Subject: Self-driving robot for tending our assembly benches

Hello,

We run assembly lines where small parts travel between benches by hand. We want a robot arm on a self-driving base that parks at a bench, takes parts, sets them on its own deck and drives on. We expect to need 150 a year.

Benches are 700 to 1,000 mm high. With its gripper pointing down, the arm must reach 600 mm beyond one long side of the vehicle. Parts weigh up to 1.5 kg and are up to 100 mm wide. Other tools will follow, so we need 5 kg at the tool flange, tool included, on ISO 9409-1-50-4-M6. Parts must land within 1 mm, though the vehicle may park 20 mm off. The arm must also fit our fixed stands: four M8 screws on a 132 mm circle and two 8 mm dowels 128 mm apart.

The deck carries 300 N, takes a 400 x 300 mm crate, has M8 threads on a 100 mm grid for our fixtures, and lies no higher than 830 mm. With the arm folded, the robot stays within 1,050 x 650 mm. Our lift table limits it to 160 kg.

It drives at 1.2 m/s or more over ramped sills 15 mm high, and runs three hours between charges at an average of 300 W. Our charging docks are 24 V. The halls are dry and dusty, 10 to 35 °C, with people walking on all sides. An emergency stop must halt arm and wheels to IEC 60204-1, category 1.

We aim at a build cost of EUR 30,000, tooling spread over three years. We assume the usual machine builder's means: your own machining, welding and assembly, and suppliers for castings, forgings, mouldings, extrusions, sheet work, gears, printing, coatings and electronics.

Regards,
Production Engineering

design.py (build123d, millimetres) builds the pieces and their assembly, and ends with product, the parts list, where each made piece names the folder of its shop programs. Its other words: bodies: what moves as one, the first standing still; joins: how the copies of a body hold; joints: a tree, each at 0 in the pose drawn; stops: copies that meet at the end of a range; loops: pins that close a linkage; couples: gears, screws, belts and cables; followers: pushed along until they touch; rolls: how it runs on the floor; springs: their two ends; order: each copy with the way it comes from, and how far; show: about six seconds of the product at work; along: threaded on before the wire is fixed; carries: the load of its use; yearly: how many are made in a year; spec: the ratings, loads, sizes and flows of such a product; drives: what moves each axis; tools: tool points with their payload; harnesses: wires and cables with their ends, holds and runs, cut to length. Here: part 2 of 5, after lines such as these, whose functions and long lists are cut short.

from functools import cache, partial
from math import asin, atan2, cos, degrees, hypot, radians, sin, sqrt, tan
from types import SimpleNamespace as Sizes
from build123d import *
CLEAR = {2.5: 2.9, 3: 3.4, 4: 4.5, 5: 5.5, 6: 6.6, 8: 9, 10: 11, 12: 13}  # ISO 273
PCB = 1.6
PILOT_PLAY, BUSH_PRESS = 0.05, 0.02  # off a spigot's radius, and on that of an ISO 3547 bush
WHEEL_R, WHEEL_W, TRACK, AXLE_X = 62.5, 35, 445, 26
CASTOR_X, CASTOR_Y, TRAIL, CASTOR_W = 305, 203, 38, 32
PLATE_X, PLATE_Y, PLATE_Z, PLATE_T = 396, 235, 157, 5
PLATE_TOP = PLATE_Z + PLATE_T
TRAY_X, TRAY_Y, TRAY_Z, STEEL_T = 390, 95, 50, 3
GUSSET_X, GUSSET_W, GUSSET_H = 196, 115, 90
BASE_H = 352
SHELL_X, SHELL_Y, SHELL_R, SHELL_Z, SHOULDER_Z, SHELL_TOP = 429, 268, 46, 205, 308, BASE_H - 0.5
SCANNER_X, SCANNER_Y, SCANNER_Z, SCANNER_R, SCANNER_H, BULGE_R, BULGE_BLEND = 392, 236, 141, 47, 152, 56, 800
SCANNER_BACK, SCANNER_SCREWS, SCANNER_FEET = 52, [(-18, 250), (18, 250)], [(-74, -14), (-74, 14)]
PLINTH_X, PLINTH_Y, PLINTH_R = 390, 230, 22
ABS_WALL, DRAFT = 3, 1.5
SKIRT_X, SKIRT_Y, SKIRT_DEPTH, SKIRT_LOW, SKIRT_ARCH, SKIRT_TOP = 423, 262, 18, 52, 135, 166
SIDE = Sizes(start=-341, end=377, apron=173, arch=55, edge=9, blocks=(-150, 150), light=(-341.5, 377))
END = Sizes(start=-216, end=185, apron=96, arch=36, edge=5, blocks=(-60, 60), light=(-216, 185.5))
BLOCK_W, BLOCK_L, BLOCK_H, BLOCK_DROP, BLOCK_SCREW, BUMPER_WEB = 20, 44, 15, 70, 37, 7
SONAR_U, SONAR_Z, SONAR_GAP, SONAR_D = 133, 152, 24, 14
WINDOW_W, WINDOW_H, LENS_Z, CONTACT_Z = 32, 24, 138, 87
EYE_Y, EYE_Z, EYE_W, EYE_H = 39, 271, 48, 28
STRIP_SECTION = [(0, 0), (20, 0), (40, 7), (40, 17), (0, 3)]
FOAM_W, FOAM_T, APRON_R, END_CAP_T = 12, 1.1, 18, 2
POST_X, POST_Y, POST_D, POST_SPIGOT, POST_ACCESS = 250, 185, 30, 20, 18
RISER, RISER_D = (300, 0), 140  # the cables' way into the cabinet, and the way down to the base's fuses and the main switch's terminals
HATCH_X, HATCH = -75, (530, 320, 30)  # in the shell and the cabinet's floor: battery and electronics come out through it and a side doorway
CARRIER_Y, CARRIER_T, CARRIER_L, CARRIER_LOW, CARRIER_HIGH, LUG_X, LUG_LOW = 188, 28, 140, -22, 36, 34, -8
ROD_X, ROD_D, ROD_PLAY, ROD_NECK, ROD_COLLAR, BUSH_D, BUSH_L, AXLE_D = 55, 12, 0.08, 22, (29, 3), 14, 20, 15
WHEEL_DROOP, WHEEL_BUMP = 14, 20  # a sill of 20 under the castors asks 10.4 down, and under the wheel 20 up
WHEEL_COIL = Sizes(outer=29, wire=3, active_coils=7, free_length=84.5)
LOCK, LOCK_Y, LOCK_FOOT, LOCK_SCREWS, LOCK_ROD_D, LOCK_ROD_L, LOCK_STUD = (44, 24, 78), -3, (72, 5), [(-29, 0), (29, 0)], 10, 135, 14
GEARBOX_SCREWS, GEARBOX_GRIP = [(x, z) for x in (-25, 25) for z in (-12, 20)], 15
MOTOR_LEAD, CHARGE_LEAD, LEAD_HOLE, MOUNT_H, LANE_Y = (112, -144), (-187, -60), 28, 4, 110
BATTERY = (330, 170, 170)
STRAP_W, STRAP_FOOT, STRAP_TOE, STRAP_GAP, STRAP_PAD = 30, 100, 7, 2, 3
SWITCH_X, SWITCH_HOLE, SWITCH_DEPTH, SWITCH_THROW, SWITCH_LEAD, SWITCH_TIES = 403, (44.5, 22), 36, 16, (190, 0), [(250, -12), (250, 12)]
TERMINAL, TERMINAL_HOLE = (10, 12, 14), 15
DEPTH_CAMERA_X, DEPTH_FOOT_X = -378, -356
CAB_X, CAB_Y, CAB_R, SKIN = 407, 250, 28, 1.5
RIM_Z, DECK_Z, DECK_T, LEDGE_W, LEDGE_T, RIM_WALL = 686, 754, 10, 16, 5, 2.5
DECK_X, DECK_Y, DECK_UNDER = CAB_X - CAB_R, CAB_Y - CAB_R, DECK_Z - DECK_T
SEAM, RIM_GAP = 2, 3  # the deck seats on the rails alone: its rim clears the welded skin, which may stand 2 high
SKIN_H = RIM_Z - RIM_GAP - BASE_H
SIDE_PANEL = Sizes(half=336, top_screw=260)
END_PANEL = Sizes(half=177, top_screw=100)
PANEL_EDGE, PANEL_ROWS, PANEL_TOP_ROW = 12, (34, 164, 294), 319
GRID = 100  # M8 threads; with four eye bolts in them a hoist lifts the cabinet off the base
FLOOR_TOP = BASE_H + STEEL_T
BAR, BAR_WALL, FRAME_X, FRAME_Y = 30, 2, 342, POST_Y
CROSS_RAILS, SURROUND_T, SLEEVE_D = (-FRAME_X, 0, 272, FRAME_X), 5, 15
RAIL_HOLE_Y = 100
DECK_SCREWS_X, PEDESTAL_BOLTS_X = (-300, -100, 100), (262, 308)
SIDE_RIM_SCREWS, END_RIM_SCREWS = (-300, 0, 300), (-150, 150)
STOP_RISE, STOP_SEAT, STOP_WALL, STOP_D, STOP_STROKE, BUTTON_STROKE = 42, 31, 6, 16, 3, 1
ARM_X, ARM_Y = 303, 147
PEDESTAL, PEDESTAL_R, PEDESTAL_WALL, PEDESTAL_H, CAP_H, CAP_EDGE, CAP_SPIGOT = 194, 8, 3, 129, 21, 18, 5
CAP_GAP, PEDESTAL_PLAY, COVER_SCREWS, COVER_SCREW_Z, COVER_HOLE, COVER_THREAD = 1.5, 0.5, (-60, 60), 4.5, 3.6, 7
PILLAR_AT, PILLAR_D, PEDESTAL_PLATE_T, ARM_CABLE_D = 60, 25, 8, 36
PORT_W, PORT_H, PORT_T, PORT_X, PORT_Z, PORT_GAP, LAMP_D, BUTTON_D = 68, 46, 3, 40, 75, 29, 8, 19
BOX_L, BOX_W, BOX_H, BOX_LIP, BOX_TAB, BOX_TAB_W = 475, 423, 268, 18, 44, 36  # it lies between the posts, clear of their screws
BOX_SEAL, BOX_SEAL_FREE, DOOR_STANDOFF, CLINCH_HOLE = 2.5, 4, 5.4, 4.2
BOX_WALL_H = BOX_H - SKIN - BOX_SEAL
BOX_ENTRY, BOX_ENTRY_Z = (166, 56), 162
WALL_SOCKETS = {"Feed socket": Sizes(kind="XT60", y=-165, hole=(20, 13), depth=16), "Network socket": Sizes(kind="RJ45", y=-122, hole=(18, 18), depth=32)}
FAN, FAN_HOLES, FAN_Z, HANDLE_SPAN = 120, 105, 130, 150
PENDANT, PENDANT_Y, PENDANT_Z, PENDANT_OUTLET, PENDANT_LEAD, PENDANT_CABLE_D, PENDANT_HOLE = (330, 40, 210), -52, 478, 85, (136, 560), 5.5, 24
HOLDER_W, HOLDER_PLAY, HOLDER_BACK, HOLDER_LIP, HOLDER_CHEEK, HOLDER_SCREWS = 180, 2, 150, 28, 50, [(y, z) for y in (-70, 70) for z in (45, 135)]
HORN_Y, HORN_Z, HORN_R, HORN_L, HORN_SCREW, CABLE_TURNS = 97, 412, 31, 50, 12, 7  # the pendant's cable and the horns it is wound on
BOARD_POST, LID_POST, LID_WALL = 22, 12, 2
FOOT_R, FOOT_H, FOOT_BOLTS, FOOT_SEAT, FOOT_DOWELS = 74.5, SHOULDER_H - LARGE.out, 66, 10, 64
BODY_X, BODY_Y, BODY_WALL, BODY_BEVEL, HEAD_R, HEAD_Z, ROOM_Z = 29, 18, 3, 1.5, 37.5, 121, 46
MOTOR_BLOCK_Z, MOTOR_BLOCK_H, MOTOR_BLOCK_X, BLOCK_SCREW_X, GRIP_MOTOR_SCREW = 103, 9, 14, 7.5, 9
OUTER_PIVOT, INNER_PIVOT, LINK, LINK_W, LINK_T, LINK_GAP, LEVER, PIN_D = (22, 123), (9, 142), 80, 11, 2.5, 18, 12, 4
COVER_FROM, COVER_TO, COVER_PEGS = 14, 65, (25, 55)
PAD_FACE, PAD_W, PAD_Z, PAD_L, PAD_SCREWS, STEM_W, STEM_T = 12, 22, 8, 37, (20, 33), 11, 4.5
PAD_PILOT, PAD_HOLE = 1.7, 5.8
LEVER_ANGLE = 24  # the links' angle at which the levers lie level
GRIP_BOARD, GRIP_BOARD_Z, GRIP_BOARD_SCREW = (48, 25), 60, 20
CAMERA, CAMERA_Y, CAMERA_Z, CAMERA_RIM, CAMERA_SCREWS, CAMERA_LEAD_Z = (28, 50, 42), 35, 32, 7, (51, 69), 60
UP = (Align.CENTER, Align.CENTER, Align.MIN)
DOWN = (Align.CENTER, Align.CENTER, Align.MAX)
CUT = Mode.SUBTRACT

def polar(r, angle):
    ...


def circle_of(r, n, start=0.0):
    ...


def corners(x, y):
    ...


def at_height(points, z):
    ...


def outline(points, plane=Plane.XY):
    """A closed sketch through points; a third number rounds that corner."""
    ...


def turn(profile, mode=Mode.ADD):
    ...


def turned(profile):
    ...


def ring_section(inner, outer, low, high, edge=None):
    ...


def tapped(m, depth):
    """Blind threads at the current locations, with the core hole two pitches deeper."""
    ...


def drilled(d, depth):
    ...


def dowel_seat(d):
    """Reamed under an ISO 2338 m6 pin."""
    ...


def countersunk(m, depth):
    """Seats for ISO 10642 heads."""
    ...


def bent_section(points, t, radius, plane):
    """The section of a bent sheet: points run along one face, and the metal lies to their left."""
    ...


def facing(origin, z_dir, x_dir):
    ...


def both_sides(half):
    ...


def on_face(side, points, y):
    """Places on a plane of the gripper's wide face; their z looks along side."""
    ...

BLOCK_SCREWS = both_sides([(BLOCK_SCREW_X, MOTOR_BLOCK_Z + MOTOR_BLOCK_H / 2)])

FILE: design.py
def make_motor_block():
    with BuildPart() as piece:
        with Locations((0, 0, MOTOR_BLOCK_Z + MOTOR_BLOCK_H)):
            Box(2 * MOTOR_BLOCK_X, 2 * (BODY_Y - BODY_WALL), MOTOR_BLOCK_H, align=DOWN)
            drilled(9, MOTOR_BLOCK_H)
            with Locations(circle_of(GRIP_MOTOR_SCREW, 2, 90)):
                CounterBoreHole(CLEAR[3] / 2, 3, 3.5, MOTOR_BLOCK_H)
        for side in (1, -1):
            with Locations(on_face(side, BLOCK_SCREWS, side * (BODY_Y - BODY_WALL))):
                tapped(3, 6.5)
    return piece.part


def make_gripper_motor():
    with BuildPart() as piece:
        turn([(0, -28), (11, -28, 1), (11, -14), (13, -14), (13, 0), (4.45, 0), (4.45, 3), (3.05, 3), (3.05, -3), (5.05, -3), (5.05, -7.1), (0, -7.1)])
        with Locations(circle_of(GRIP_MOTOR_SCREW, 2, 90)):
            drilled(3, 6)
    return piece.part


def make_gripper_spindle():
    return turned([(0, -7.05), (5, -7.05), (5, -3.05), (3, -3.05), (3, 31, 0.5), (0, 31)])


def make_gripper_nut():
    with BuildPart() as piece:
        with BuildSketch(Plane.XZ):
            RectangleRounded(29, 9, 1)
            with Locations(both_sides([(OUTER_PIVOT[0] - LEVER + 4.5, 0)])):
                SlotCenterToCenter(10, PIN_D + 0.08, mode=CUT)
        extrude(amount=LINK_GAP / 2 - 0.2, both=True)
        Hole(3)
    return piece.part


LEVER_END = polar(LEVER, 180 + LEVER_ANGLE)


def link_plate(lever):
    """It lies along y from its pivot."""
    with BuildPart() as piece:
        with BuildSketch():
            with Locations((0, LINK / 2)):
                SlotCenterToCenter(LINK, LINK_W, rotation=90)
            if lever:
                SlotCenterPoint(Vector(LEVER_END) / 2, LEVER_END, 8.5)
            with Locations([(0, 0), (0, LINK)] + [LEVER_END] * lever):
                Circle(dowel_seat(PIN_D) / 2, mode=CUT)
            with Locations([(0, y) for y in COVER_PEGS]):
                Circle(1.6, mode=CUT)
        extrude(amount=LINK_T)
    return piece.part


def make_outer_link():
    return link_plate(True)


def make_inner_link():
    return link_plate(False)


def make_link_cover():
    with BuildPart() as piece:
        extrude(outline(both_sides([(LINK_W / 2 + 0.3, COVER_FROM, 3), (LINK_W / 2 + 0.3, COVER_TO, 3)])), LINK_GAP / 2, both=True)
        with Locations([(0, y) for y in COVER_PEGS]):
            Cylinder(1.5, LINK_GAP + 2 * LINK_T - 0.6)
    return piece.part


TIP_PIVOT = (OUTER_PIVOT[0] - INNER_PIVOT[0], OUTER_PIVOT[1] - INNER_PIVOT[1])


def pad_screws(x):
    return [facing((x, y, 0), (1, 0, 0), (0, 1, 0)) for y in PAD_SCREWS]


def make_finger_tip():
    with BuildPart() as piece:
        with BuildSketch() as side:
            SlotCenterPoint(Vector(TIP_PIVOT) / 2, TIP_PIVOT, 6)
            with Locations((0, 0), TIP_PIVOT):
                Circle(5)
            Rectangle(STEM_T, PAD_Z + PAD_L - 5, align=(Align.MAX, Align.MIN))
            fillet([v for v in side.vertices() if v.Y < PAD_Z], 2.2)
        extrude(amount=STEM_W / 2, both=True)
        with Locations((0, 0), TIP_PIVOT):
            Cylinder(4.6, LINK_GAP - 0.4)
            Hole(2.75)
        with Locations(pad_screws(0)):
            drilled(2.5, STEM_T)
    return piece.part


def make_finger_pad():
    with BuildPart() as piece:
        half = PAD_W / 2
        extrude(outline([(PAD_Z, -half, 2), (PAD_Z + PAD_L, -half, 10), (PAD_Z + PAD_L, half, 10), (PAD_Z, half, 2)], Plane.YZ.offset(-STEM_T)), STEM_T - PAD_FACE, taper=2)
        fillet(piece.faces().sort_by(Axis.X)[0].edges(), 1.2)
        with Locations(pad_screws(-STEM_T)):
            drilled(PAD_PILOT, PAD_HOLE)
    return piece.part


def make_gripper_board():
    with BuildPart() as piece:
        with BuildSketch():
            RectangleRounded(*GRIP_BOARD, 2)
            with Locations(circle_of(GRIP_BOARD_SCREW, 2)):
                Circle(1.35, mode=CUT)
        extrude(amount=PCB)
    return piece.part


def make_camera_grommet():
    return turned([(3, -BODY_WALL - 2), (4.15, -BODY_WALL - 2, 0.5), (4.15, 0), (5, 0), (5, 1), (3, 1, 0.4)])


def make_camera_bracket():
    with BuildPart() as piece:
        with BuildSketch(Plane.XZ.offset(BODY_Y)):
            with Locations((0, CAMERA_LEAD_Z)):
                RectangleRounded(22, 27, 3)
                Circle(4, mode=CUT)
            with Locations([(0, z) for z in CAMERA_SCREWS]):
                Circle(CLEAR[3] / 2, mode=CUT)
        extrude(amount=CAMERA_Y - BODY_Y)
    return piece.part


def make_camera():
    w, length, h = CAMERA
    with BuildPart() as piece:
        with Locations((0, -CAMERA_Y - length / 2, CAMERA_Z)):
            Box(w, length, h, align=UP)
            fillet(piece.edges().filter_by(Axis.Z) + piece.edges().group_by(Axis.Z)[-1], 3)
            with Locations((0, -1)):
                Box(w + 2, length + 2, CAMERA_RIM, align=UP)
            with Locations((0, -4, h)):
                Cylinder(7, 3, align=UP)
            with Locations([(side * w / 2, 0, h / 2 + 3) for side in (1, -1)]):
                Box(1.2, length - 16, h - 18, mode=CUT)
            with Locations((0, -length / 2, h / 2 + 2)):
                Box(w - 10, 1.2, h - 14, mode=CUT)
            with Locations([facing((side * x, y, z), (side, 0, 0), (0, 0, 1)) for side in (1, -1) for x, y, z in ((w / 2 + 1, 0, 3.5), (w / 2, length / 2 - 5.5, h / 2 + 2))]):
                drilled(4.2, 1.6)  # the case's own screws
                Cylinder(1.7, 1.6, align=DOWN)
                drilled(1.5, 1)
        nose, rim = -CAMERA_Y - length, CAMERA_Z + CAMERA_RIM
        extrude(outline([(nose - 2, rim), (nose + 1, rim), (nose + 1, rim + 6)], Plane.YZ), w / 2 - 3, both=True)  # the rim's blend into the front
        with Locations(on_face(1, [(0, z) for z in CAMERA_SCREWS], -CAMERA_Y)):
            drilled(3, 7)
    return piece.part


# ======== Base: covers
def shell_plan(inset, z):
    """The top shell from above: it bulges over the scanners at two opposite corners."""
    x, y, r, bulge = SHELL_X - inset, SHELL_Y - inset, SHELL_R - inset, BULGE_R - inset
    scanner, reach = Vector(SCANNER_X, SCANNER_Y), BULGE_BLEND + BULGE_R
    end_hub = Vector(SHELL_X + BULGE_BLEND, SCANNER_Y - sqrt(reach**2 - (SHELL_X + BULGE_BLEND - SCANNER_X) ** 2))
    side_hub = Vector(SCANNER_X - sqrt(reach**2 - (SHELL_Y + BULGE_BLEND - SCANNER_Y) ** 2), SHELL_Y + BULGE_BLEND)
    on_bulge = [scanner + (hub - scanner).normalized() * bulge for hub in (end_hub, side_hub)]
    with BuildSketch(Plane.XY.offset(z)) as plan:
        with BuildLine():
            for s in (1, -1):
                edge = Line(Vector(-side_hub.X, -y) * s, Vector(x - r, -y) * s)
                edge = TangentArc(edge @ 1, Vector(x, r - y) * s, tangent=edge % 1)
                edge = Line(edge @ 1, Vector(x, end_hub.Y) * s)
                for point in (*on_bulge, Vector(side_hub.X, y)):
                    edge = TangentArc(edge @ 1, point * s, tangent=edge % 1)
        make_face()
    return plan.sketch


def shell_form(inset, below=0.0):
    shoulder, top = SHOULDER_Z - inset, SHELL_TOP - inset
    with BuildPart() as form:
        extrude(shell_plan(inset - below * tan(radians(DRAFT)), SHELL_Z - below), shoulder - SHELL_Z + below, taper=DRAFT)
        fillet(form.edges().group_by(Axis.Z)[-1], 9 - inset)
        with BuildSketch(Plane.XY.offset(shoulder)):
            RectangleRounded(2 * (PLINTH_X - inset), 2 * (PLINTH_Y - inset), PLINTH_R - inset)
        extrude(amount=top - shoulder, taper=2 * DRAFT)
        fillet(form.faces().filter_by(Plane.XY).sort_by(Axis.Z)[1].inner_wires()[0].edges(), 22 + inset)
        fillet(form.edges().group_by(Axis.Z)[-1], 7 - inset)
    return form.part


def hatch(z):
    """It lies under the cabinet"""
    with BuildSketch(Plane.XY.offset(z)) as opening:
        with Locations((HATCH_X, 0)):
            RectangleRounded(*HATCH)
    return opening.sketch


def make_top_shell():
    with BuildPart() as piece:
        add(shell_form(0))
        add(shell_form(ABS_WALL, 1), mode=CUT)
        with Locations(at_height(corners(POST_X, POST_Y), BASE_H)):
            drilled(POST_SPIGOT + 0.5, 10)
        with Locations((*RISER, BASE_H)):
            drilled(RISER_D + 16, 10)
        extrude(hatch(BASE_H), -10, mode=CUT)
        with BuildSketch(Plane.YZ.offset(-SHELL_X - 5)):
            with Locations(both_sides([(EYE_Y, EYE_Z)])):
                SlotOverall(EYE_W, EYE_H)
        extrude(amount=15, mode=CUT)
    return piece.part


def skirt_form(s, inset, beyond=0.0):
    """A shallow tray: x along the base, y up, its face on z = 0."""
    r = s.edge + 3
    points = [(s.start, SKIRT_TOP, r), (s.start, SKIRT_ARCH, r), (-s.apron - 10, SKIRT_ARCH, s.arch), (-s.apron, SKIRT_LOW, APRON_R),
              (s.apron, SKIRT_LOW, APRON_R), (s.apron + 10, SKIRT_ARCH, s.arch), (s.end, SKIRT_ARCH, r), (s.end, SKIRT_TOP, r)]
    with BuildPart() as form:
        with BuildSketch(Plane.XY.offset(-SKIRT_DEPTH - beyond)):
            add(outline(points))
            if inset:
                offset(amount=beyond * tan(radians(2 * DRAFT)) - inset)
        extrude(amount=SKIRT_DEPTH + beyond - inset, taper=2 * DRAFT)
        fillet(form.edges().group_by(Axis.Z)[-1], s.edge - inset)
    return form.part


def skirt(s):
    with BuildPart() as piece:
        add(skirt_form(s, 0))
        add(skirt_form(s, ABS_WALL, 1), mode=CUT)
    return piece.part


def make_side_skirt():
    return skirt(SIDE)


def end_skirt_openings():
    with BuildSketch() as openings:
        with Locations((0, LENS_Z), (0, CONTACT_Z)):
            RectangleRounded(WINDOW_W, WINDOW_H, 3.2)
        with Locations(both_sides([(SONAR_U, SONAR_Z)])), GridLocations(SONAR_GAP, 0, 2, 1):
            Circle(SONAR_D / 2)
    return openings.sketch


def make_end_skirt():
    with BuildPart() as piece:
        add(skirt(END))
        extrude(end_skirt_openings(), -ABS_WALL - 0.5, mode=CUT)
    return piece.part


def make_docking_lens():
    with BuildPart() as piece:
        with BuildSketch():
            RectangleRounded(WINDOW_W + 10, WINDOW_H + 10, 3)
        extrude(amount=3)
    return piece.part


def make_skirt_block():
    with BuildPart() as piece:
        extrude(outline([(0, 0), (BLOCK_L, 0), (BLOCK_L, -BLOCK_H), (10, -BLOCK_DROP), (0, -BLOCK_DROP)], Plane.YZ), BLOCK_W / 2, both=True)
        with Locations((0, BLOCK_SCREW - ABS_WALL)):
            drilled(3.3, BLOCK_H)
    return piece.part


def light_strip(s):
    with BuildPart() as piece:
        extrude(outline(STRIP_SECTION, Plane.YZ.offset(s.light[0])), s.light[1] - s.light[0], dir=(1, 0, 0))
    return piece.part


def make_light_cap():
    """It closes a light's end, and its skirt's, beside a scanner."""
    drop = SKIRT_ARCH - SKIRT_TOP
    with BuildPart() as piece:
        extrude(outline([(0, drop, 2), (STRIP_SECTION[1][0], drop, 2), *STRIP_SECTION[1:]]), END_CAP_T, dir=(0, 0, 1))
    return piece.part


def led_tape(s):
    with BuildPart() as piece:
        with Locations((0, STRIP_SECTION[2][0] + 1, STRIP_SECTION[2][1] + 5)):
            Box(-2 * s.start - 60, 2, 10)
    return piece.part


def foam_tape(s):
    """It bonds a light to its skirt"""
    with BuildPart() as piece:
        with Locations(((s.start + s.end) / 2, SKIRT_DEPTH - FOAM_W / 2)):
            Box(s.end - s.start - 20, FOAM_W, FOAM_T, align=DOWN)
    return piece.part


def make_side_foam_tape():
    return foam_tape(SIDE)


def make_end_foam_tape():
    return foam_tape(END)


def make_side_light():
    return light_strip(SIDE)


def make_end_light():
    return light_strip(END)


def make_side_led_tape():
    return led_tape(SIDE)


def make_end_led_tape():
    return led_tape(END)


BUMPER_AT, BUMPER_SCREWS = (SIDE.end + 1, -END.start + 1), [(-12, 4), (4, -12)]


def make_corner_bumper():
    r = SKIRT_X - BUMPER_AT[0]
    with BuildPart() as piece:
        revolve(outline([(0, PLATE_TOP), (r - 5, PLATE_TOP), (r - 5, SKIRT_ARCH), (r, SKIRT_ARCH, 2), (r, SKIRT_TOP + 12, 12), (r - 20, SKIRT_TOP + 12), (r - 20, PLATE_TOP + BUMPER_WEB), (0, PLATE_TOP + BUMPER_WEB)], Plane.XZ), Axis.Z, 90)
        extrude(outline([(-20, 12, 3), (-20, -20, 12), (12, -20, 3), (12, 12)], Plane.XY.offset(PLATE_TOP)), BUMPER_WEB, dir=(0, 0, 1))
        with Locations(at_height(BUMPER_SCREWS, PLATE_TOP + BUMPER_WEB)):
            drilled(CLEAR[5], BUMPER_WEB)
    return piece.part


# ======== Base: chassis and drives
TURNS = [Rot(0, 0, 0), Rot(0, 0, 180)]  # the base is the same when turned end for end
SKIRT_PLACES = [(SIDE, t * Pos(0, -SKIRT_Y, 0)) for t in TURNS] + [(END, t * Pos(-SKIRT_X, 0, 0) * Rot(0, 0, -90)) for t in TURNS]
DRIVE_PLACES = [Pos(AXLE_X, 0) * t for t in TURNS]
LOCK_PLACES = [Pos(AXLE_X, side * (CARRIER_Y - LOCK_Y), PLATE_TOP) for side in (-1, 1)]
SCANNER_PLACES = [t * Pos(-SCANNER_X, -SCANNER_Y) * Rot(0, 0, 225) for t in TURNS]
BUMPER_PLACES = [t * Pos(BUMPER_AT[0], -BUMPER_AT[1]) * Rot(0, 0, -90) for t in TURNS]
DEPTH_FEET = [(DEPTH_FOOT_X, y) for y in (-25, 25)]
CONTACT_FEET = [(20 - TRAY_X, y) for y in (-28, 28)]
TERMINAL_SCREWS = [(SWITCH_X - SWITCH_DEPTH - TERMINAL[2] / 2, y) for _, y in SWITCH_TIES]  # a driver comes down to them through the chassis plate


def spots(places, points):
    return [tuple((place * Pos(p)).position)[:2] for place in places for p in points]


def chassis_threads():
    return {5: spots(SCANNER_PLACES, SCANNER_FEET) + spots(BUMPER_PLACES, BUMPER_SCREWS) + spots(LOCK_PLACES, LOCK_SCREWS) + DEPTH_FEET + [(0, STRAP_FOOT), (0, -STRAP_FOOT)],
            4: [p for u in BASE_UNITS for p in spots([u.place], unit_feet(u))], 3: spots([POWER_BOARD.place], board_holes(POWER_BOARD))}


def lead_holes():
    return spots(DRIVE_PLACES, [MOTOR_LEAD]) + [CHARGE_LEAD, SWITCH_LEAD]


def skirt_screws():
    return [p for s, place in SKIRT_PLACES for p in spots([place], [(u, BLOCK_SCREW) for u in s.blocks])]


def make_chassis_plate():
    with BuildPart() as piece:
        with BuildSketch():
            RectangleRounded(2 * PLATE_X, 2 * PLATE_Y, 18)
            RectangleRounded(BATTERY[0] + 4, BATTERY[1] + 4, 3, mode=CUT)
            for d, points in [(2 * SCANNER_R + 5, spots(SCANNER_PLACES, [(0, 0)])), (CLEAR[12], corners(CASTOR_X, CASTOR_Y)), (CLEAR[10], corners(POST_X, POST_Y)),
                              (ROD_D, spots(DRIVE_PLACES[:1], corners(ROD_X, CARRIER_Y))), (LEAD_HOLE, lead_holes()), (5.2, skirt_screws()),
                              (LOCK_ROD_D + 4, spots(LOCK_PLACES, [(0, 0)])), (TERMINAL_HOLE, TERMINAL_SCREWS), *chassis_threads().items()]:
                with Locations(points):
                    Circle(d / 2, mode=CUT)
        extrude(amount=PLATE_T)
    return piece.part


TRAY_SECTION = [(-TRAY_Y, PLATE_Z), (-TRAY_Y, TRAY_Z), (TRAY_Y, TRAY_Z), (TRAY_Y, PLATE_Z)]


def make_battery_tray():
    with BuildPart() as piece:
        extrude(bent_section(TRAY_SECTION, STEEL_T, STEEL_T, Plane.YZ), TRAY_X, both=True)
        with Locations(at_height(CONTACT_FEET, TRAY_Z + STEEL_T)):
            drilled(CLEAR[4], STEEL_T)
    return piece.part


def make_gusset():
    with BuildPart() as piece:
        extrude(outline([(8, 0), (0, -8), (0, -GUSSET_H), (12, -GUSSET_H), (GUSSET_W, -12), (GUSSET_W, 0)]), STEEL_T, dir=(0, 0, 1))
    return piece.part


BATTERY_TOP = TRAY_Z + STEEL_T + BATTERY[2]
STRAP_SECTION = both_sides([(-STRAP_FOOT - STRAP_TOE, PLATE_TOP), (-BATTERY[1] / 2 - 3, PLATE_TOP), (-BATTERY[1] / 2 - 3, BATTERY_TOP + STRAP_GAP)])


def make_battery_strap():
    with BuildPart() as piece:
        extrude(bent_section(STRAP_SECTION, SKIN, SKIN, Plane.YZ), STRAP_W / 2, both=True)
        with Locations([(0, y, PLATE_TOP + SKIN) for y in (STRAP_FOOT, -STRAP_FOOT)]):
            drilled(CLEAR[5], SKIN)
    return piece.part


def make_battery_pad():
    with BuildPart() as piece:
        Box(STRAP_W, BATTERY[1] - 20, STRAP_PAD, align=UP)
    return piece.part


SWITCH_BRACKET_SECTION = [(TRAY_X - 30, TRAY_Z + STEEL_T), (SWITCH_X, TRAY_Z + STEEL_T), (SWITCH_X, CONTACT_Z + 22)]
SWITCH_AT, ROCKER_PIVOT = facing((SWITCH_X, 0, CONTACT_Z), (1, 0, 0), (0, 1, 0)), Rot(90, 0, 0)


def make_switch_bracket():
    with BuildPart() as piece:
        extrude(bent_section(SWITCH_BRACKET_SECTION, STEEL_T, STEEL_T, Plane.XZ), SWITCH_HOLE[0] / 2 + 14, both=True)
        with Locations(SWITCH_AT):
            Box(*SWITCH_HOLE, STEEL_T, align=DOWN, mode=CUT)
    return piece.part


def make_main_switch():
    """It looks out of the rear skirt's lower window."""
    w, h = (side - 0.2 for side in SWITCH_HOLE)
    barb = [(w / 2, -SWITCH_DEPTH), (w / 2, -12), (w / 2 + 0.7, -STEEL_T), (w / 2, -STEEL_T), (w / 2, 0)]
    with BuildPart() as piece:
        extrude(outline(both_sides(barb), Plane.XZ), h / 2, both=True)
        Box(w + 5, h + 4, 2, align=UP)
        with Locations((0, 0, 2)):
            Box(31, 18.2, 9, align=DOWN, mode=CUT)
        with Locations(ROCKER_PIVOT):
            Cylinder(1.5, h)
        with Locations([(y, 0, -SWITCH_DEPTH - TERMINAL[2] / 2) for _, y in TERMINAL_SCREWS]):
            Box(*TERMINAL)
            with Locations(Pos(0, TERMINAL[1] / 2) * Rot(-90, 0, 0)):  # the screws look upward
                Cylinder(3.5, 2.5, align=UP)
    return piece.part


def make_main_switch_rocker():
    with BuildPart() as piece:
        with Locations(Rot(0, SWITCH_THROW / 2, 0) * Pos(0, 0, -3)):
            Box(26, 18, 11, align=UP)
        with Locations(ROCKER_PIVOT):
            Cylinder(1.55, 20, mode=CUT)
    return piece.part


SCANNER_BRACKET_SECTION = [(-SCANNER_BACK - 31, PLATE_TOP), (-SCANNER_BACK, PLATE_TOP), (-SCANNER_BACK, SCANNER_SCREWS[0][1] + 12)]
DEPTH_BRACKET_SECTION = [(DEPTH_CAMERA_X, EYE_Z + 12), (DEPTH_CAMERA_X, PLATE_TOP), (DEPTH_FOOT_X + 10, PLATE_TOP)]


def scanner_screws(out):
    return [facing((-SCANNER_BACK - out, y, z), (-1, 0, 0), (0, 0, 1)) for y, z in SCANNER_SCREWS]


def depth_screws(out):
    return [facing((DEPTH_CAMERA_X + out, y, EYE_Z), (1, 0, 0), (0, 0, 1)) for _, y in DEPTH_FEET]


def angle_bracket(section, width, feet, screws):
    with BuildPart() as piece:
        extrude(bent_section(section, STEEL_T, STEEL_T, Plane.XZ), width / 2, both=True)
        with Locations(*at_height(feet, PLATE_TOP + STEEL_T), *screws):
            drilled(CLEAR[5], STEEL_T)
    return piece.part


def make_scanner_bracket():
    return angle_bracket(SCANNER_BRACKET_SECTION, 54, SCANNER_FEET, scanner_screws(STEEL_T))


def make_depth_camera_bracket():
    return angle_bracket(DEPTH_BRACKET_SECTION, 70, DEPTH_FEET, depth_screws(STEEL_T))


def make_scanner():
    """It hangs head down, and looks out under the top shell."""
    r, z = SCANNER_R, SCANNER_Z
    with BuildPart() as piece:
        turn([(0, z), (r, z, 4), (r, z + 14), (r - 2, z + 15), (r - 2, z + 18), (r, z + 19), (r, z + 26), (r - 3, z + 28), (r - 15, SHELL_Z + 2), (0, SHELL_Z + 2)])
        extrude(outline([(-SCANNER_BACK, -r, 5), (r, -r, r - 1), (r, r, r - 1), (-SCANNER_BACK, r, 5)], Plane.XY.offset(SHELL_Z + 2)), z + SCANNER_H - SHELL_Z - 2, dir=(0, 0, 1))
        with Locations(scanner_screws(0)):
            drilled(5, 10)
    return piece.part


def make_depth_camera():
    with BuildPart() as piece:
        with BuildSketch(Plane.YZ.offset(DEPTH_CAMERA_X)):
            with Locations((0, EYE_Z)):
                SlotOverall(2 * EYE_Y + EYE_W + 14, EYE_H + 12)
        extrude(amount=-40)
        with Locations([facing((DEPTH_CAMERA_X - 40, y, EYE_Z), (-1, 0, 0), (0, 0, 1)) for y in (EYE_Y, -EYE_Y)]):
            Cone(11, 9, 4, align=UP)
        with Locations(depth_screws(0)):
            drilled(5, 10)
    return piece.part


def make_sonar():
    with BuildPart() as piece:
        Box(44, 18, 6, align=DOWN)
        with GridLocations(SONAR_GAP, 0, 2, 1):
            Cylinder(SONAR_D / 2 - 0.2, ABS_WALL - 1, align=UP)
    return piece.part


def make_charging_contact():
    floor, nose = TRAY_Z + STEEL_T, ABS_WALL + 2 - SKIRT_X
    with BuildPart() as piece:
        extrude(outline([(30 - TRAY_X, floor), (30 - TRAY_X, CONTACT_Z + 18), (nose, CONTACT_Z + 18), (nose, CONTACT_Z - 22), (-TRAY_X, CONTACT_Z - 22), (-TRAY_X, floor)], Plane.XZ), 21, both=True)
        with Locations((CONTACT_FEET[0][0], 0, floor)):
            Box(20, 70, 8, align=UP)
        with Locations(at_height(CONTACT_FEET, floor + 8)):
            drilled(4, 8)
    return piece.part


POST_H = BASE_H - PLATE_TOP


def make_base_post():
    shoulder = SHELL_TOP - ABS_WALL - PLATE_TOP
    with BuildPart() as piece:
        turn([(0, 0), (POST_D / 2, 0, 0.5), (POST_D / 2, shoulder, 0.5), (POST_SPIGOT / 2, shoulder), (POST_SPIGOT / 2, POST_H, 0.5), (0, POST_H)])
        with Locations(Pos(0, 0, POST_H), Rot(180, 0, 0)):
            tapped(10, 20)
    return piece.part

def make_wheel_carrier():
    """Its origin lies on the axle; the wheel is at -y."""
    with BuildPart() as piece:
        extrude(outline(both_sides([(LUG_X, CARRIER_LOW, 3), (LUG_X, LUG_LOW, 6.5), (CARRIER_L / 2, LUG_LOW, 3), (CARRIER_L / 2, CARRIER_HIGH, 3)]), Plane.XZ), CARRIER_T / 2, both=True)
        with Locations(on_face(-1, [(0, 0)], -CARRIER_T / 2)):
            drilled(25, CARRIER_T)
        with Locations(on_face(-1, GEARBOX_SCREWS, -CARRIER_T / 2)):
            CounterBoreHole(CLEAR[6] / 2, 5.5, CARRIER_T - GEARBOX_GRIP, CARRIER_T)
        with Locations((0, LOCK_Y, CARRIER_HIGH)):
            tapped(8, LOCK_STUD + 2)
        with Locations(both_sides([(ROD_X, 0)])):
            Hole(BUSH_D / 2)
    return piece.part


ROD_TOP, ROD_END, ROD_STOP = PLATE_Z - WHEEL_R, LUG_LOW - WHEEL_DROOP, CARRIER_HIGH + WHEEL_BUMP
SPRING_ROOM = ROD_TOP - ROD_COLLAR[1] - CARRIER_HIGH


def make_guide_rod():
    """Its spigot stands in a hole that is reamed after welding, and its collar sets it square."""
    r, collar, under, end = (ROD_D - ROD_PLAY) / 2, ROD_COLLAR[0] / 2, ROD_TOP - ROD_COLLAR[1], ROD_TOP + PLATE_T - 0.5
    with BuildPart() as piece:
        turn([(0, ROD_END), (r, ROD_END, 0.8), (r, ROD_STOP), (ROD_NECK / 2, ROD_STOP), (ROD_NECK / 2, under), (collar, under), (collar, ROD_TOP), (r, ROD_TOP), (r, end, 0.5), (0, end)])
        with Locations((0, 0, end)):
            tapped(8, 20)
        with Locations(Pos(0, 0, ROD_END) * Rot(180, 0, 0)):
            tapped(5, 12)
    return piece.part


def make_rod_washer():
    return turned(ring_section(4.2, 12, 0, 2))


def make_guide_bush():
    return turned(ring_section(ROD_D / 2, BUSH_D / 2 + BUSH_PRESS, 0, BUSH_L))


def make_wheel_spring():
    return turned(ring_section(WHEEL_COIL.outer / 2 - WHEEL_COIL.wire, WHEEL_COIL.outer / 2, 0, SPRING_ROOM))


def make_suspension_lock():
    """Its springs clamp the rod wherever it stands, and its coil frees it for travel."""
    with BuildPart() as piece:
        Box(*LOCK, align=UP)
        fillet(piece.edges().filter_by(Axis.Z), 3)
        Box(LOCK_FOOT[0], LOCK[1], LOCK_FOOT[1], align=UP)
        Hole(LOCK_ROD_D / 2 + 0.03)
        with Locations(LOCK_SCREWS):
            Hole(CLEAR[5] / 2)
    return piece.part


def make_suspension_lock_rod():
    r = LOCK_ROD_D / 2
    return socket_screw(8, [(4, 0), (r, 0), (r, LOCK_ROD_L, 0.8)], LOCK_ROD_L, LOCK_STUD)


def make_end_washer():
    return turned(ring_section(2.7, 10, 0, 2))


AXLE_END = TRACK / 2 - CARRIER_Y + CARRIER_T / 2 + 8
HUB_START = AXLE_END - 8 - WHEEL_W / 2


def make_wheel_gearmotor():
    """Right-angle gearbox, motor, brake and encoder. The axle runs along z from its mounting face; y is up."""
    with BuildPart() as piece:
        extrude(outline([(-36, -22, 8), (40, -22, 8), (40, 66, 8), (-36, 66, 20)]), 60, dir=(0, 0, -1))
        Cylinder(12.45, 8, align=UP)
        with Locations(facing((40, 33, -30), (1, 0, 0), (0, 0, 1))):
            Cylinder(29, 92, align=UP)
            Cylinder(25, 124, align=UP)
        turn([(0, -40.1), (14.05, -40.1), (14.05, -19.9), (9.05, -19.9), (9.05, 8), (0, 8)], CUT)
        with Locations(GEARBOX_SCREWS):
            drilled(6, 13)
    return piece.part


def make_wheel_axle():
    with BuildPart() as piece:
        turn([(0, -40), (14, -40), (14, -20), (9, -20), (9, HUB_START), (AXLE_D / 2, HUB_START), (AXLE_D / 2, AXLE_END - 0.2, 0.5), (0, AXLE_END - 0.2)])
        with Locations((AXLE_D / 2 - 0.5, 0, HUB_START + 2)):  # DIN 6885 key, 5 x 5
            Box(5, 5, 20, align=UP)
        with Locations((0, 0, AXLE_END)):
            drilled(5, 13)
    return piece.part


def wheel_centre(width, bore, hub_end):
    rim, w = WHEEL_R - 12, width / 2
    return [(bore, -w), (16, -w), (18, -5), (rim - 6, -5), (rim - 4, -w), (rim, -w), (rim, w), (rim - 4, w), (rim - 6, 5), (18, 5), (16, hub_end), (bore, hub_end)]


def tyre(width):
    with BuildPart() as piece:
        revolve(outline([(WHEEL_R - 12, -width / 2), (WHEEL_R, -width / 2, 6), (WHEEL_R, width / 2, 6), (WHEEL_R - 12, width / 2)], Plane.XZ), Axis.Z)
    return piece.part


def make_drive_wheel():
    with BuildPart() as piece:
        turn(wheel_centre(WHEEL_W, AXLE_D / 2 + 0.01, 8))
        with Locations((AXLE_D / 2 - 0.2, 0)):
            Box(5, 5.02, 2 * WHEEL_W, mode=CUT)
    return piece.part


def make_drive_tyre():
    return tyre(WHEEL_W)


def make_castor_wheel():
    with BuildPart() as piece:
        turn(wheel_centre(CASTOR_W, 6.05, CASTOR_W / 2))
        turn(ring_section(WHEEL_R - 16, WHEEL_R - 12, -CASTOR_W / 2 - 1, CASTOR_W / 2 + 1, 0.8))  # the bead round its rim
    return piece.part


def make_castor_tyre():
    return tyre(CASTOR_W)


def make_castor_head():
    with BuildPart() as piece:
        turn([(6, 0), (22, 0), (23.5, -1.5), (33, -1.5, 2), (33, -7), (12, -7), (12, -17.2), (17, -17.2), (17, -21), (6, -21)])
    return piece.part


def make_castor_fork():
    axle, inner = WHEEL_R - PLATE_Z, CASTOR_W / 2 + 3
    with BuildPart() as piece:
        turn(ring_section(12.05, 34, -17.1, -7.1))
        for side in (1, -1):
            extrude(outline([(-24, -12), (24, -12), (TRAIL + 18, axle - 13, 10), (TRAIL - 10, axle - 13, 10), (-24, -35, 20)], Plane.XZ.offset(side * inner)), 3, dir=(0, -side, 0))
        with Locations(Pos(TRAIL, 0, axle) * Rot(90, 0, 0)):
            Cylinder(9, 2 * inner + 14)
            Cylinder(10, CASTOR_W + 0.2, mode=CUT)
            Cylinder(6, 2 * inner)
    return piece.part


# ======== Cabinet
def panel_screws(p):
    return both_sides([(p.half - PANEL_EDGE, z) for z in PANEL_ROWS] + [(p.top_screw, PANEL_TOP_ROW)])


def panel(p):
    """x along the cabinet, y up, its inner face on z = 0."""
    with BuildPart() as piece:
        extrude(outline(both_sides([(p.half, 0, 1.5), (p.half, SKIN_H, 1.5)])), SKIN, dir=(0, 0, 1))
        with Locations(at_height(panel_screws(p), SKIN)):
            drilled(CLEAR[5], SKIN)
    return piece.part


def make_side_panel():
    return panel(SIDE_PANEL)


def make_front_panel():
    return panel(END_PANEL)


def make_rear_panel():
    with BuildPart() as piece:
        add(panel(END_PANEL))
        with Locations((PENDANT_LEAD[0], PENDANT_LEAD[1] - BASE_H)):  # the pendant's cable
            Hole(PENDANT_HOLE / 2)
        with Locations(HOLDER_NUTS):
            Hole(CLINCH_HOLE / 2)
        with Locations(spots(HORN_PLACES, HORN_SCREWS)):
            Hole(CLEAR[4] / 2)
    return piece.part


def surround(p):
    """The doorway behind a panel"""
    with BuildPart() as piece:
        extrude(outline(both_sides([(p.half - 24, SKIN_H - 23, 6), (p.half - 24, 0), (p.half + 24, 0), (p.half + 24, SKIN_H)])), SURROUND_T, dir=(0, 0, 1))
        with Locations(at_height(panel_screws(p), SURROUND_T)):
            drilled(5, SURROUND_T)
    return piece.part


def make_side_surround():
    return surround(SIDE_PANEL)


def make_end_surround():
    return surround(END_PANEL)


CORNER_SECTION = [(CAB_X, END_PANEL.half + SEAM), (CAB_X, CAB_Y), (SIDE_PANEL.half + SEAM, CAB_Y)]


def make_corner_post():
    with BuildPart() as piece:
        extrude(bent_section(CORNER_SECTION, SKIN, CAB_R - SKIN, Plane.XY), SKIN_H / 2, both=True)
    return piece.part


def make_cabinet_floor():
    with BuildPart() as piece:
        with BuildSketch():
            RectangleRounded(2 * (CAB_X - SKIN - SURROUND_T), 2 * (CAB_Y - SKIN - SURROUND_T), CAB_R)
            with Locations(corners(POST_X, POST_Y)):
                Circle(CLEAR[10] / 2, mode=CUT)
            with Locations(RISER):
                Circle(RISER_D / 2, mode=CUT)
        extrude(amount=STEEL_T)
        extrude(hatch(0), STEEL_T, mode=CUT)
    return piece.part


def frame_bar(length, holes):
    """Square tube along x. holes: x, and the diameters in the upper and the lower wall, so that screws clamp the upper wall alone"""
    with BuildPart() as piece:
        with BuildSketch(Plane.YZ):
            RectangleRounded(BAR, BAR, 2 * BAR_WALL)
            RectangleRounded(BAR - 2 * BAR_WALL, BAR - 2 * BAR_WALL, BAR_WALL, mode=CUT)
        extrude(amount=length / 2, both=True)
        for x, upper, lower in holes:
            with Locations((x, 0)):
                Hole(upper / 2)
                drilled(lower, BAR)
    return piece.part


UPRIGHT_H = DECK_UNDER - BAR - FLOOR_TOP
FOR_SCREW, FOR_SLEEVE = (CLEAR[5], 10), (CLEAR[8], SLEEVE_D + 1)


def make_upright():
    return frame_bar(UPRIGHT_H, [(0, CLEAR[5], CLEAR[5])])


def make_long_rail():
    return frame_bar(2 * FRAME_X + BAR, [(x, *FOR_SCREW) for x in DECK_SCREWS_X] + [(x, *FOR_SLEEVE) for x in PEDESTAL_BOLTS_X])


def make_cross_rail():
    return frame_bar(2 * FRAME_Y - BAR, [(RAIL_HOLE_Y, *FOR_SLEEVE), (-RAIL_HOLE_Y - GRID / 2, *FOR_SCREW)])


def make_bolt_sleeve():
    return turned(ring_section(4.2, SLEEVE_D / 2, 0, BAR))


def make_bearer():
    """It joins two uprights and stands on two of the base's posts, whose screws clamp its lower wall."""
    with BuildPart() as piece:
        add(frame_bar(2 * FRAME_X - BAR, [(x, CLEAR[10], CLEAR[10]) for x in (POST_X, -POST_X)]))
        for d, row in ((POST_ACCESS, (POST_X, -POST_X)), (7, [x for x, _ in BOX_FEET[:2]])):
            with Locations([(x, 0, BAR / 2) for x in row]):
                drilled(d, BAR_WALL)
    return piece.part


def make_rivet_nut():
    return turned(ring_section(2.5, 3.5, -11, 0))  # without the bulge that setting raises under the wall


PEDESTAL_BOLTS = [(x, FRAME_Y) for x in PEDESTAL_BOLTS_X] + [(x, RAIL_HOLE_Y) for x in CROSS_RAILS[2:]]
DECK_SCREWS = [(x, y) for x in DECK_SCREWS_X for y in (FRAME_Y, -FRAME_Y)] + [(CROSS_RAILS[2], -RAIL_HOLE_Y - GRID / 2)]
SIDE_RIM_PLACES = [t * Pos(0, DECK_Y) for t in TURNS]
END_RIM_PLACES = [t * Pos(DECK_X, 0) * Rot(0, 0, -90) for t in TURNS]


def deck_grid():
    points = [((i - 3.5) * GRID, (k - 2) * GRID) for i in range(8) for k in range(5) if i not in (0, 7) or k not in (0, 4)]
    return [(x, y) for x, y in points if max(abs(x - ARM_X), abs(y - ARM_Y)) > PEDESTAL / 2]


def rim_screws(row):
    return [(u, -LEDGE_W / 2) for u in row]


def make_deck():
    with BuildPart() as piece:
        Box(2 * DECK_X, 2 * DECK_Y, DECK_T, align=UP)
        with Locations(at_height(deck_grid(), DECK_T)):
            drilled(8, DECK_T)
        with Locations(at_height(PEDESTAL_BOLTS, DECK_T)):
            drilled(CLEAR[8], DECK_T)
        with Locations((ARM_X, ARM_Y, DECK_T)):
            drilled(ARM_CABLE_D, DECK_T)
        with Locations([Pos(p) * Rot(180, 0, 0) for p in DECK_SCREWS + spots(SIDE_RIM_PLACES, rim_screws(SIDE_RIM_SCREWS)) + spots(END_RIM_PLACES, rim_screws(END_RIM_SCREWS))]):
            tapped(5, 7.2)
    return piece.part


def rim_section():
    """The extruded rim: outward from the deck's edge, and up."""
    hub, inner, under = DECK_Z - CAB_R, CAB_R - RIM_WALL, DECK_UNDER - LEDGE_T
    with BuildSketch(Plane.YZ) as section:
        with Locations((0, hub)):
            Circle(CAB_R)
            Circle(inner, mode=CUT)
            Rectangle(CAB_R, CAB_R, align=Align.MIN, mode=Mode.INTERSECT)
        for y, z, w, h in [(inner, RIM_Z, RIM_WALL, hub - RIM_Z), (CAB_R - 9, RIM_Z, 9, RIM_WALL), (0, under, 3, DECK_Z - 1 - under), (-LEDGE_W, under, LEDGE_W, LEDGE_T)]:
            with Locations((y, z)):
                Rectangle(w, h, align=Align.MIN)
    return section.sketch


def rim(half, screws):
    with BuildPart() as piece:
        extrude(rim_section(), half, both=True)
        with Locations(at_height(rim_screws(screws), DECK_UNDER)):
            drilled(CLEAR[5], LEDGE_T)
    return piece.part


def make_side_rim():
    return rim(DECK_X, SIDE_RIM_SCREWS)


def make_end_rim():
    with BuildPart() as piece:
        add(rim(DECK_Y, END_RIM_SCREWS))
        with BuildSketch(Plane.XY.offset(DECK_UNDER)):  # the ledge stops short of the side rims'
            with Locations(both_sides([(DECK_Y, -LEDGE_W)])):
                RectangleRounded(2 * LEDGE_W + 12, 2 * LEDGE_W, 4.5)
        extrude(amount=-LEDGE_T, mode=CUT)
    return piece.part


STOP_AT = Pos(0, 0, DECK_Z - CAB_R) * Rot(0, 0, 45) * Rot(0, 90 - STOP_RISE, 0) * Pos(0, 0, STOP_SEAT)


def make_rim_corner():
    hub, outer, wall = DECK_Z - CAB_R, CAB_R + 1.2, CAB_R - RIM_WALL - 0.1
    with BuildPart() as piece:
        with BuildSketch(Plane.XZ):
            with Locations((0, hub)):
                Ellipse(outer, CAB_R)
                Circle(wall - 3, mode=CUT)
                Rectangle(outer, outer, align=Align.MIN, mode=Mode.INTERSECT)
                Rectangle(1, 4 * outer, mode=CUT)
            with Locations((wall - 3, RIM_Z)):
                Rectangle(outer + 0.8 - wall + 3, hub - RIM_Z, align=Align.MIN)
        revolve(axis=Axis.Z, revolution_arc=90)
        with Locations(Pos(-10, wall - 1.5, hub - 2), Pos(wall - 1.5, -10, hub - 2) * Rot(0, 0, 90)):  # tongues: one is bonded into the end rim, one slips into the side rim
            Box(20, 3, hub - 2.2 - RIM_Z - RIM_WALL, align=DOWN)
    return piece.part


def make_stop_corner():
    with BuildPart() as piece:
        add(make_rim_corner())
        with Locations(STOP_AT):
            Cylinder(10.5, STOP_WALL, align=DOWN)
            drilled(STOP_D + 0.3, STOP_WALL)  # IEC 60947-5-1, 16 mm panel hole
            with Locations((0, 0, -STOP_WALL)):
                drilled(20.5, 12)
    return piece.part


def make_stop_button():
    return turned([(0, -22), (7, -22), (7, -12), (STOP_D / 2, -12), (STOP_D / 2, 0), (9.5, 0), (9.5, 4), (8.5, 5), (8.5, 12 - STOP_STROKE),
                   (6, 12 - STOP_STROKE), (6, 7), (7, 7), (7, 1), (0, 1)])


def make_stop_mushroom():
    return turned([(0, 5), (6.95, 5), (6.95, 7), (5.95, 7), (5.95, 12), (8.5, 12), (13.5, 26), (13, 28), (9, 29.5), (0, 30)])


def make_stop_nut():
    with BuildPart() as piece:
        turn(ring_section(STOP_D / 2, STOP_D / 2 + 1.8, -4, 0))
        with Locations((0, 0, -4)):
            Box(2 * STOP_D, 2.5, 2, mode=CUT)
    return piece.part


def panel_nut(d, flats, height):
    with BuildPart() as piece:
        with BuildSketch():
            RegularPolygon(flats / 2, 6, major_radius=False)
            Circle(d / 2, mode=CUT)
        extrude(amount=height)
    return piece.part


# ======== Pedestal
PORT_PLACES = [facing((x, -PEDESTAL / 2, PORT_Z), (0, -1, 0), (1, 0, 0)) for x in (-PORT_X, PORT_X)]
PORT_PAIR = both_sides([(-PORT_GAP / 2, 0)])


def cover_screws(inward):
    return [Rot(0, 0, side) * facing((PEDESTAL / 2 - inward, u, COVER_SCREW_Z), (1, 0, 0), (0, 1, 0)) for side in (0, 90) for u in COVER_SCREWS]


def make_pedestal_cover():
    with BuildPart() as piece:
        with BuildSketch():
            RectangleRounded(PEDESTAL, PEDESTAL, PEDESTAL_R)
            offset(amount=-PEDESTAL_WALL, mode=CUT)
        extrude(amount=PEDESTAL_H - CAP_GAP)
        with Locations(cover_screws(0)):
            drilled(COVER_HOLE, PEDESTAL_WALL)
        for place, d in zip(PORT_PLACES, (LAMP_D, BUTTON_D)):
            with Locations(place), Locations(PORT_PAIR):
                drilled(d + 0.2, PEDESTAL_WALL)
    return piece.part


def port_plate(d):
    with BuildPart() as piece:
        with BuildSketch():
            RectangleRounded(PORT_W, PORT_H, 7)
            with Locations(PORT_PAIR):
                Circle(d / 2 + 0.15, mode=CUT)
        extrude(amount=PORT_T)
    return piece.part


def make_lamp_plate():
    return port_plate(LAMP_D)


def make_button_plate():
    return port_plate(BUTTON_D)


def make_pilot_lamp():
    return turned([(0, -20), (LAMP_D / 2, -20), (LAMP_D / 2, 0), (6, 0), (6, 1.5), (3, 4), (0, 4.5)])


def make_push_button():
    return turned([(0, -20), (BUTTON_D / 2, -20), (BUTTON_D / 2, 0), (12, 0), (12, 2.5, 1), (8.5, 2.5), (8.5, 0.5 - BUTTON_STROKE),
                   (5, 0.5 - BUTTON_STROKE), (5, -4), (6, -4), (6, -8), (0, -8)])


def make_push_button_cap():
    return turned([(0, -6), (5.95, -6), (5.95, -4), (4.95, -4), (4.95, 0.5), (8.4, 0.5), (8.4, 2, 0.4), (0, 2)])


def pedestal_inside(shift=0.0):
    side = PEDESTAL - 2 * (PEDESTAL_WALL + PEDESTAL_PLAY)
    with BuildSketch() as plan:
        with Locations((shift, shift)):
            RectangleRounded(side, side, PEDESTAL_R)
    return plan.sketch


def make_pedestal_plate():
    with BuildPart() as piece:
        extrude(pedestal_inside(PEDESTAL_PLAY), PEDESTAL_PLATE_T)
        with Locations(cover_screws(PEDESTAL_WALL)):
            tapped(3, COVER_THREAD)
        Hole(ARM_CABLE_D / 2)
        with Locations([(x - ARM_X, y - ARM_Y) for x, y in PEDESTAL_BOLTS]):
            Hole(CLEAR[8] / 2)
        with Locations(Rot(180, 0, 0)), Locations(corners(PILLAR_AT, PILLAR_AT)):
            countersunk(8, PEDESTAL_PLATE_T)
    return piece.part


PILLAR_H = PEDESTAL_H - CAP_SPIGOT - PEDESTAL_PLATE_T


def make_pillar():
    with BuildPart() as piece:
        turn([(0, 0), (PILLAR_D / 2, 0, 0.5), (PILLAR_D / 2, PILLAR_H, 0.5), (0, PILLAR_H)])
        with Locations(Pos(0, 0, PILLAR_H), Rot(180, 0, 0)):
            tapped(8, 18)
    return piece.part


def make_pedestal_cap():
    crown = both_sides([(PEDESTAL / 2, 0), (PEDESTAL / 2, CAP_H, CAP_EDGE)])
    with BuildPart() as piece:
        with BuildSketch():
            RectangleRounded(PEDESTAL, PEDESTAL, PEDESTAL_R)
        extrude(amount=CAP_H)
        for plane in (Plane.XZ, Plane.YZ):
            extrude(outline(crown, plane), PEDESTAL, both=True, mode=Mode.INTERSECT)
        extrude(pedestal_inside(), -CAP_SPIGOT)
        with Locations((0, 0, CAP_H)):
            Hole(ARM_CABLE_D / 2)
            with Locations(corners(PILLAR_AT, PILLAR_AT)):
                CounterBoreHole(CLEAR[8] / 2, 7, 9)
            with Locations(circle_of(FOOT_BOLTS, 4, 45)):
                tapped(8, 17.5)
            with Locations(circle_of(FOOT_DOWELS, 2)):
                drilled(8, 12)
    return piece.part


# ======== Pendant and control box
HOLDER_X, HOLDER_Y = PENDANT[1] + 2 * (SKIN + HOLDER_PLAY), PENDANT[0] / 2 + HOLDER_PLAY + SKIN
HOLDER_SECTION = [(0, HOLDER_BACK), (0, 0), (HOLDER_X, 0), (HOLDER_X, HOLDER_LIP)]
CHEEK_SECTION = both_sides([(-HOLDER_Y, HOLDER_CHEEK), (-HOLDER_Y, 0)])
HOLDER_NUTS = [(PENDANT_Y + y, PENDANT_Z - SKIN - BASE_H + z) for y, z in HOLDER_SCREWS]
HORN_PLACES = [Pos(0, HORN_Z - BASE_H) * t * Pos(HORN_Y, 0) for t in TURNS]
HORN_SCREWS = circle_of(HORN_SCREW, 2, 90)


def make_pendant_holder():
    """A tray with a cheek folded up at each end"""
    half = HOLDER_Y - 2 * SKIN - 1
    with BuildPart() as piece:
        extrude(bent_section(HOLDER_SECTION, SKIN, SKIN, Plane.XZ), half, both=True)
        extrude(outline(both_sides([(half, 0), (half, HOLDER_LIP, 6), (HOLDER_W / 2, HOLDER_LIP), (HOLDER_W / 2, HOLDER_BACK, 6)]), Plane.YZ), HOLDER_X, dir=(1, 0, 0), mode=Mode.INTERSECT)
        extrude(bent_section(CHEEK_SECTION, SKIN, SKIN, Plane.YZ.offset(HOLDER_X / 2)), HOLDER_X / 2 - 2 * SKIN - 1, both=True)
        with Locations((HOLDER_X, half), (HOLDER_X, -half)):
            Box(4 * SKIN + 2, 100, HOLDER_LIP, align=UP, mode=CUT)
        with Locations((HOLDER_X, PENDANT_OUTLET - PENDANT_Y)):  # the cable comes out with the pendant
            Box(HOLDER_X + 14, 14, HOLDER_LIP, align=UP, mode=CUT)
        with Locations([facing((SKIN, y, z), (1, 0, 0), (0, 1, 0)) for y, z in HOLDER_SCREWS]):
            drilled(CLEAR[3], SKIN)
    return piece.part


def make_cable_horn():
    with BuildPart() as piece:
        with BuildSketch():
            Circle(HORN_R)
            split(bisect_by=Plane.YZ.offset(-6), keep=Keep.TOP)
        extrude(amount=HORN_L)
        fillet(piece.edges().filter_by(Axis.Z).group_by(Axis.X)[0], 3)
        extrude(outline([(-6, -HORN_R - 6, 4), (HORN_R + 14, -HORN_R - 6, HORN_R), (HORN_R + 14, HORN_R + 6, HORN_R), (-6, HORN_R + 6, 4)], Plane.XY.offset(HORN_L)), 4, dir=(0, 0, 1))
        with Locations((HORN_R / 2, 0)):
            Hole(8)
        with Locations(Rot(180, 0, 0)), Locations(HORN_SCREWS):
            drilled(3.3, 17)
    return piece.part


def make_pendant():
    """Its screen and buttons face rearward"""
    w, t, h = PENDANT
    with BuildPart() as piece:
        extrude(outline(both_sides([(w / 2, 0, 16), (w / 2, h, 16)]), Plane.YZ), t, dir=(1, 0, 0))
        fillet(piece.edges().filter_by(Axis.X, reverse=True), 5)
        with Locations(facing((t, 0, h / 2), (1, 0, 0), (0, 1, 0))):
            with Locations((-25, 8)):
                Box(246, 160, 3, mode=CUT)
            with Locations((130, 55)):
                Cone(12, 16, 14, align=UP)
            with Locations((130, 5)):
                Cylinder(8, 2, align=UP)
    return piece.part


BOX_SECTION = both_sides([(BOX_LIP - BOX_W / 2, BOX_WALL_H), (-BOX_W / 2, BOX_WALL_H), (-BOX_W / 2, 0)])
BOX_END_SECTION = [(0, SKIN), (0, BOX_WALL_H), (-BOX_LIP, BOX_WALL_H)]
BOX_FEET = corners(BOX_L / 2 + BOX_TAB - 9, FRAME_Y)
DOOR_SCREWS = corners(BOX_L / 2 - 11, 120)


def handle_screws(inward):
    return on_face(1, both_sides([(HANDLE_SPAN / 2, BOX_H / 2)]), inward - BOX_W / 2)


def box_threads():
    return [p for u in BOX_UNITS for p in spots([u.place], unit_feet(u))]


def make_control_box():
    with BuildPart() as piece:
        extrude(bent_section(BOX_SECTION, SKIN, SKIN, Plane.YZ), BOX_L / 2, both=True)
        with BuildSketch():  # tabs at both ends take its screws, so that it comes out shut
            with Locations((0, FRAME_Y), (0, -FRAME_Y)):
                RectangleRounded(BOX_L + 2 * BOX_TAB, BOX_TAB_W, 5)
            with Locations(corners(POST_X, POST_Y)):
                Circle(POST_ACCESS / 2, mode=CUT)
        extrude(amount=SKIN)
        with Locations(*at_height(BOX_FEET, SKIN), *handle_screws(SKIN)):
            drilled(CLEAR[5], SKIN)
        with Locations(at_height(box_threads(), SKIN)):
            drilled(CLINCH_HOLE, SKIN)
    return piece.part


def box_end():
    """Its outer face lies on x = 0."""
    wide, narrow, step = BOX_W / 2 - SKIN, BOX_W / 2 - BOX_LIP - 0.5, BOX_WALL_H - 3 * SKIN
    with BuildPart() as piece:
        extrude(bent_section(BOX_END_SECTION, SKIN, SKIN, Plane.XZ), narrow, both=True)
        extrude(outline(both_sides([(wide, SKIN, 2), (wide, step)]), Plane.YZ), SKIN, dir=(-1, 0, 0))
        with Locations([(x - BOX_L / 2, y, BOX_WALL_H) for x, y in DOOR_SCREWS if x > 0]):
            drilled(DOOR_STANDOFF, SKIN)
    return piece.part


def fan_screws(x):
    return [facing((x, y, FAN_Z + z), (1, 0, 0), (0, 1, 0)) for y, z in corners(FAN_HOLES / 2, FAN_HOLES / 2)]


def make_box_fan_end():
    with BuildPart() as piece:
        add(box_end())
        with BuildSketch(Plane.YZ):
            with Locations((0, FAN_Z)), GridLocations(0, 11, 1, 8):
                SlotOverall(90, 7)
        extrude(amount=-SKIN, mode=CUT)
        with Locations(fan_screws(0)):
            drilled(CLEAR[4], SKIN)
    return piece.part


def entry_plan(grow, x):
    with BuildSketch(Plane.YZ.offset(x)) as plan:
        with Locations((0, BOX_ENTRY_Z)):
            RectangleRounded(BOX_ENTRY[0] + 2 * grow, BOX_ENTRY[1] + 2 * grow, 12 + grow)
    return plan.sketch


def wall_place(s):
    return facing((0, s.y, BOX_ENTRY_Z), (1, 0, 0), (0, 1, 0))


def board_nuts():
    return [SAFETY_BOARD.place * Pos(x, y, -LID_POST - SKIN) * Rot(180, 0, 0) for x, y in board_holes(SAFETY_BOARD)]


def make_box_cable_end():
    """The safety board stands behind its window, with the fuses and the sockets for all outside cables looking out."""
    with BuildPart() as piece:
        add(box_end())
        extrude(entry_plan(0, 0), -SKIN, mode=CUT)
        with Locations(board_nuts()):
            drilled(CLINCH_HOLE, SKIN)
        for s in WALL_SOCKETS.values():
            with Locations(wall_place(s)):
                Box(*s.hole, SKIN, align=DOWN, mode=CUT)
    return piece.part


def wall_socket(s):
    w, h = (side - 0.2 for side in s.hole)
    with BuildPart() as piece:
        extrude(outline(both_sides([(w / 2, -s.depth), (w / 2, -9), (w / 2 + 0.7, -SKIN), (w / 2, -SKIN), (w / 2, 0)]), Plane.XZ), h / 2, both=True)
        Box(w + 6, h + 6, SOCKET_H, align=UP)
        with Locations((0, 0, SOCKET_H), *[(0, 0, -s.depth)] * (s.kind == "RJ45")):
            Box(*SOCKET_MOUTHS[s.kind], 2 * SOCKET_H - 2, mode=CUT)
    return piece.part


def make_feed_socket():
    return wall_socket(WALL_SOCKETS["Feed socket"])


def make_network_socket():
    return wall_socket(WALL_SOCKETS["Network socket"])


def make_entry_grommet():
    with BuildPart() as piece:
        extrude(entry_plan(0, 0), -SKIN)
        extrude(entry_plan(3, 0), 1.5)
        extrude(entry_plan(1, -SKIN), -1.5)
        extrude(entry_plan(-3, 0), 5, both=True, mode=CUT)
    return piece.part


def grommet(d, t, bore=None):
    r, inner = d / 2, (bore or d - 6) / 2
    return turned([(inner, -1.5), (r + 1, -1.5), (r + 1, 0), (r, 0), (r, t), (r + 3, t), (r + 3, t + 2, 1), (inner, t + 2, 1)])


def make_plate_grommet():
    return grommet(LEAD_HOLE, PLATE_T)


def make_tie_mount():
    with BuildPart() as piece:
        Box(16, 16, 1.5, align=UP)
        Box(9, 7, MOUNT_H, align=UP)
        with Locations((0, 0, 1.5)):
            Box(4, 8, 1.4, align=UP, mode=CUT)
    return piece.part


def make_riser_grommet():
    return grommet(RISER_D, STEEL_T)


def make_pendant_grommet():
    r = PENDANT_CABLE_D / 2
    with BuildPart() as piece:
        add(grommet(PENDANT_HOLE, SKIN, PENDANT_CABLE_D))
        turn([(r, SKIN), (r + 6, SKIN), (r + 3, 12), (r, 12, 0.5)])
    return piece.part


def door_sheet(t, hole, frame=None):
    with BuildPart() as piece:
        with BuildSketch():
            RectangleRounded(BOX_L, BOX_W, 4)
            if frame:
                RectangleRounded(BOX_L - 2 * frame, BOX_W - 2 * frame, 4, mode=CUT)
            with Locations(DOOR_SCREWS):
                Circle(hole / 2, mode=CUT)
        extrude(amount=t)
    return piece.part


def make_box_door():
    return door_sheet(SKIN, 3.8)


def make_door_seal():
    return door_sheet(BOX_SEAL_FREE, DOOR_STANDOFF, BOX_LIP)
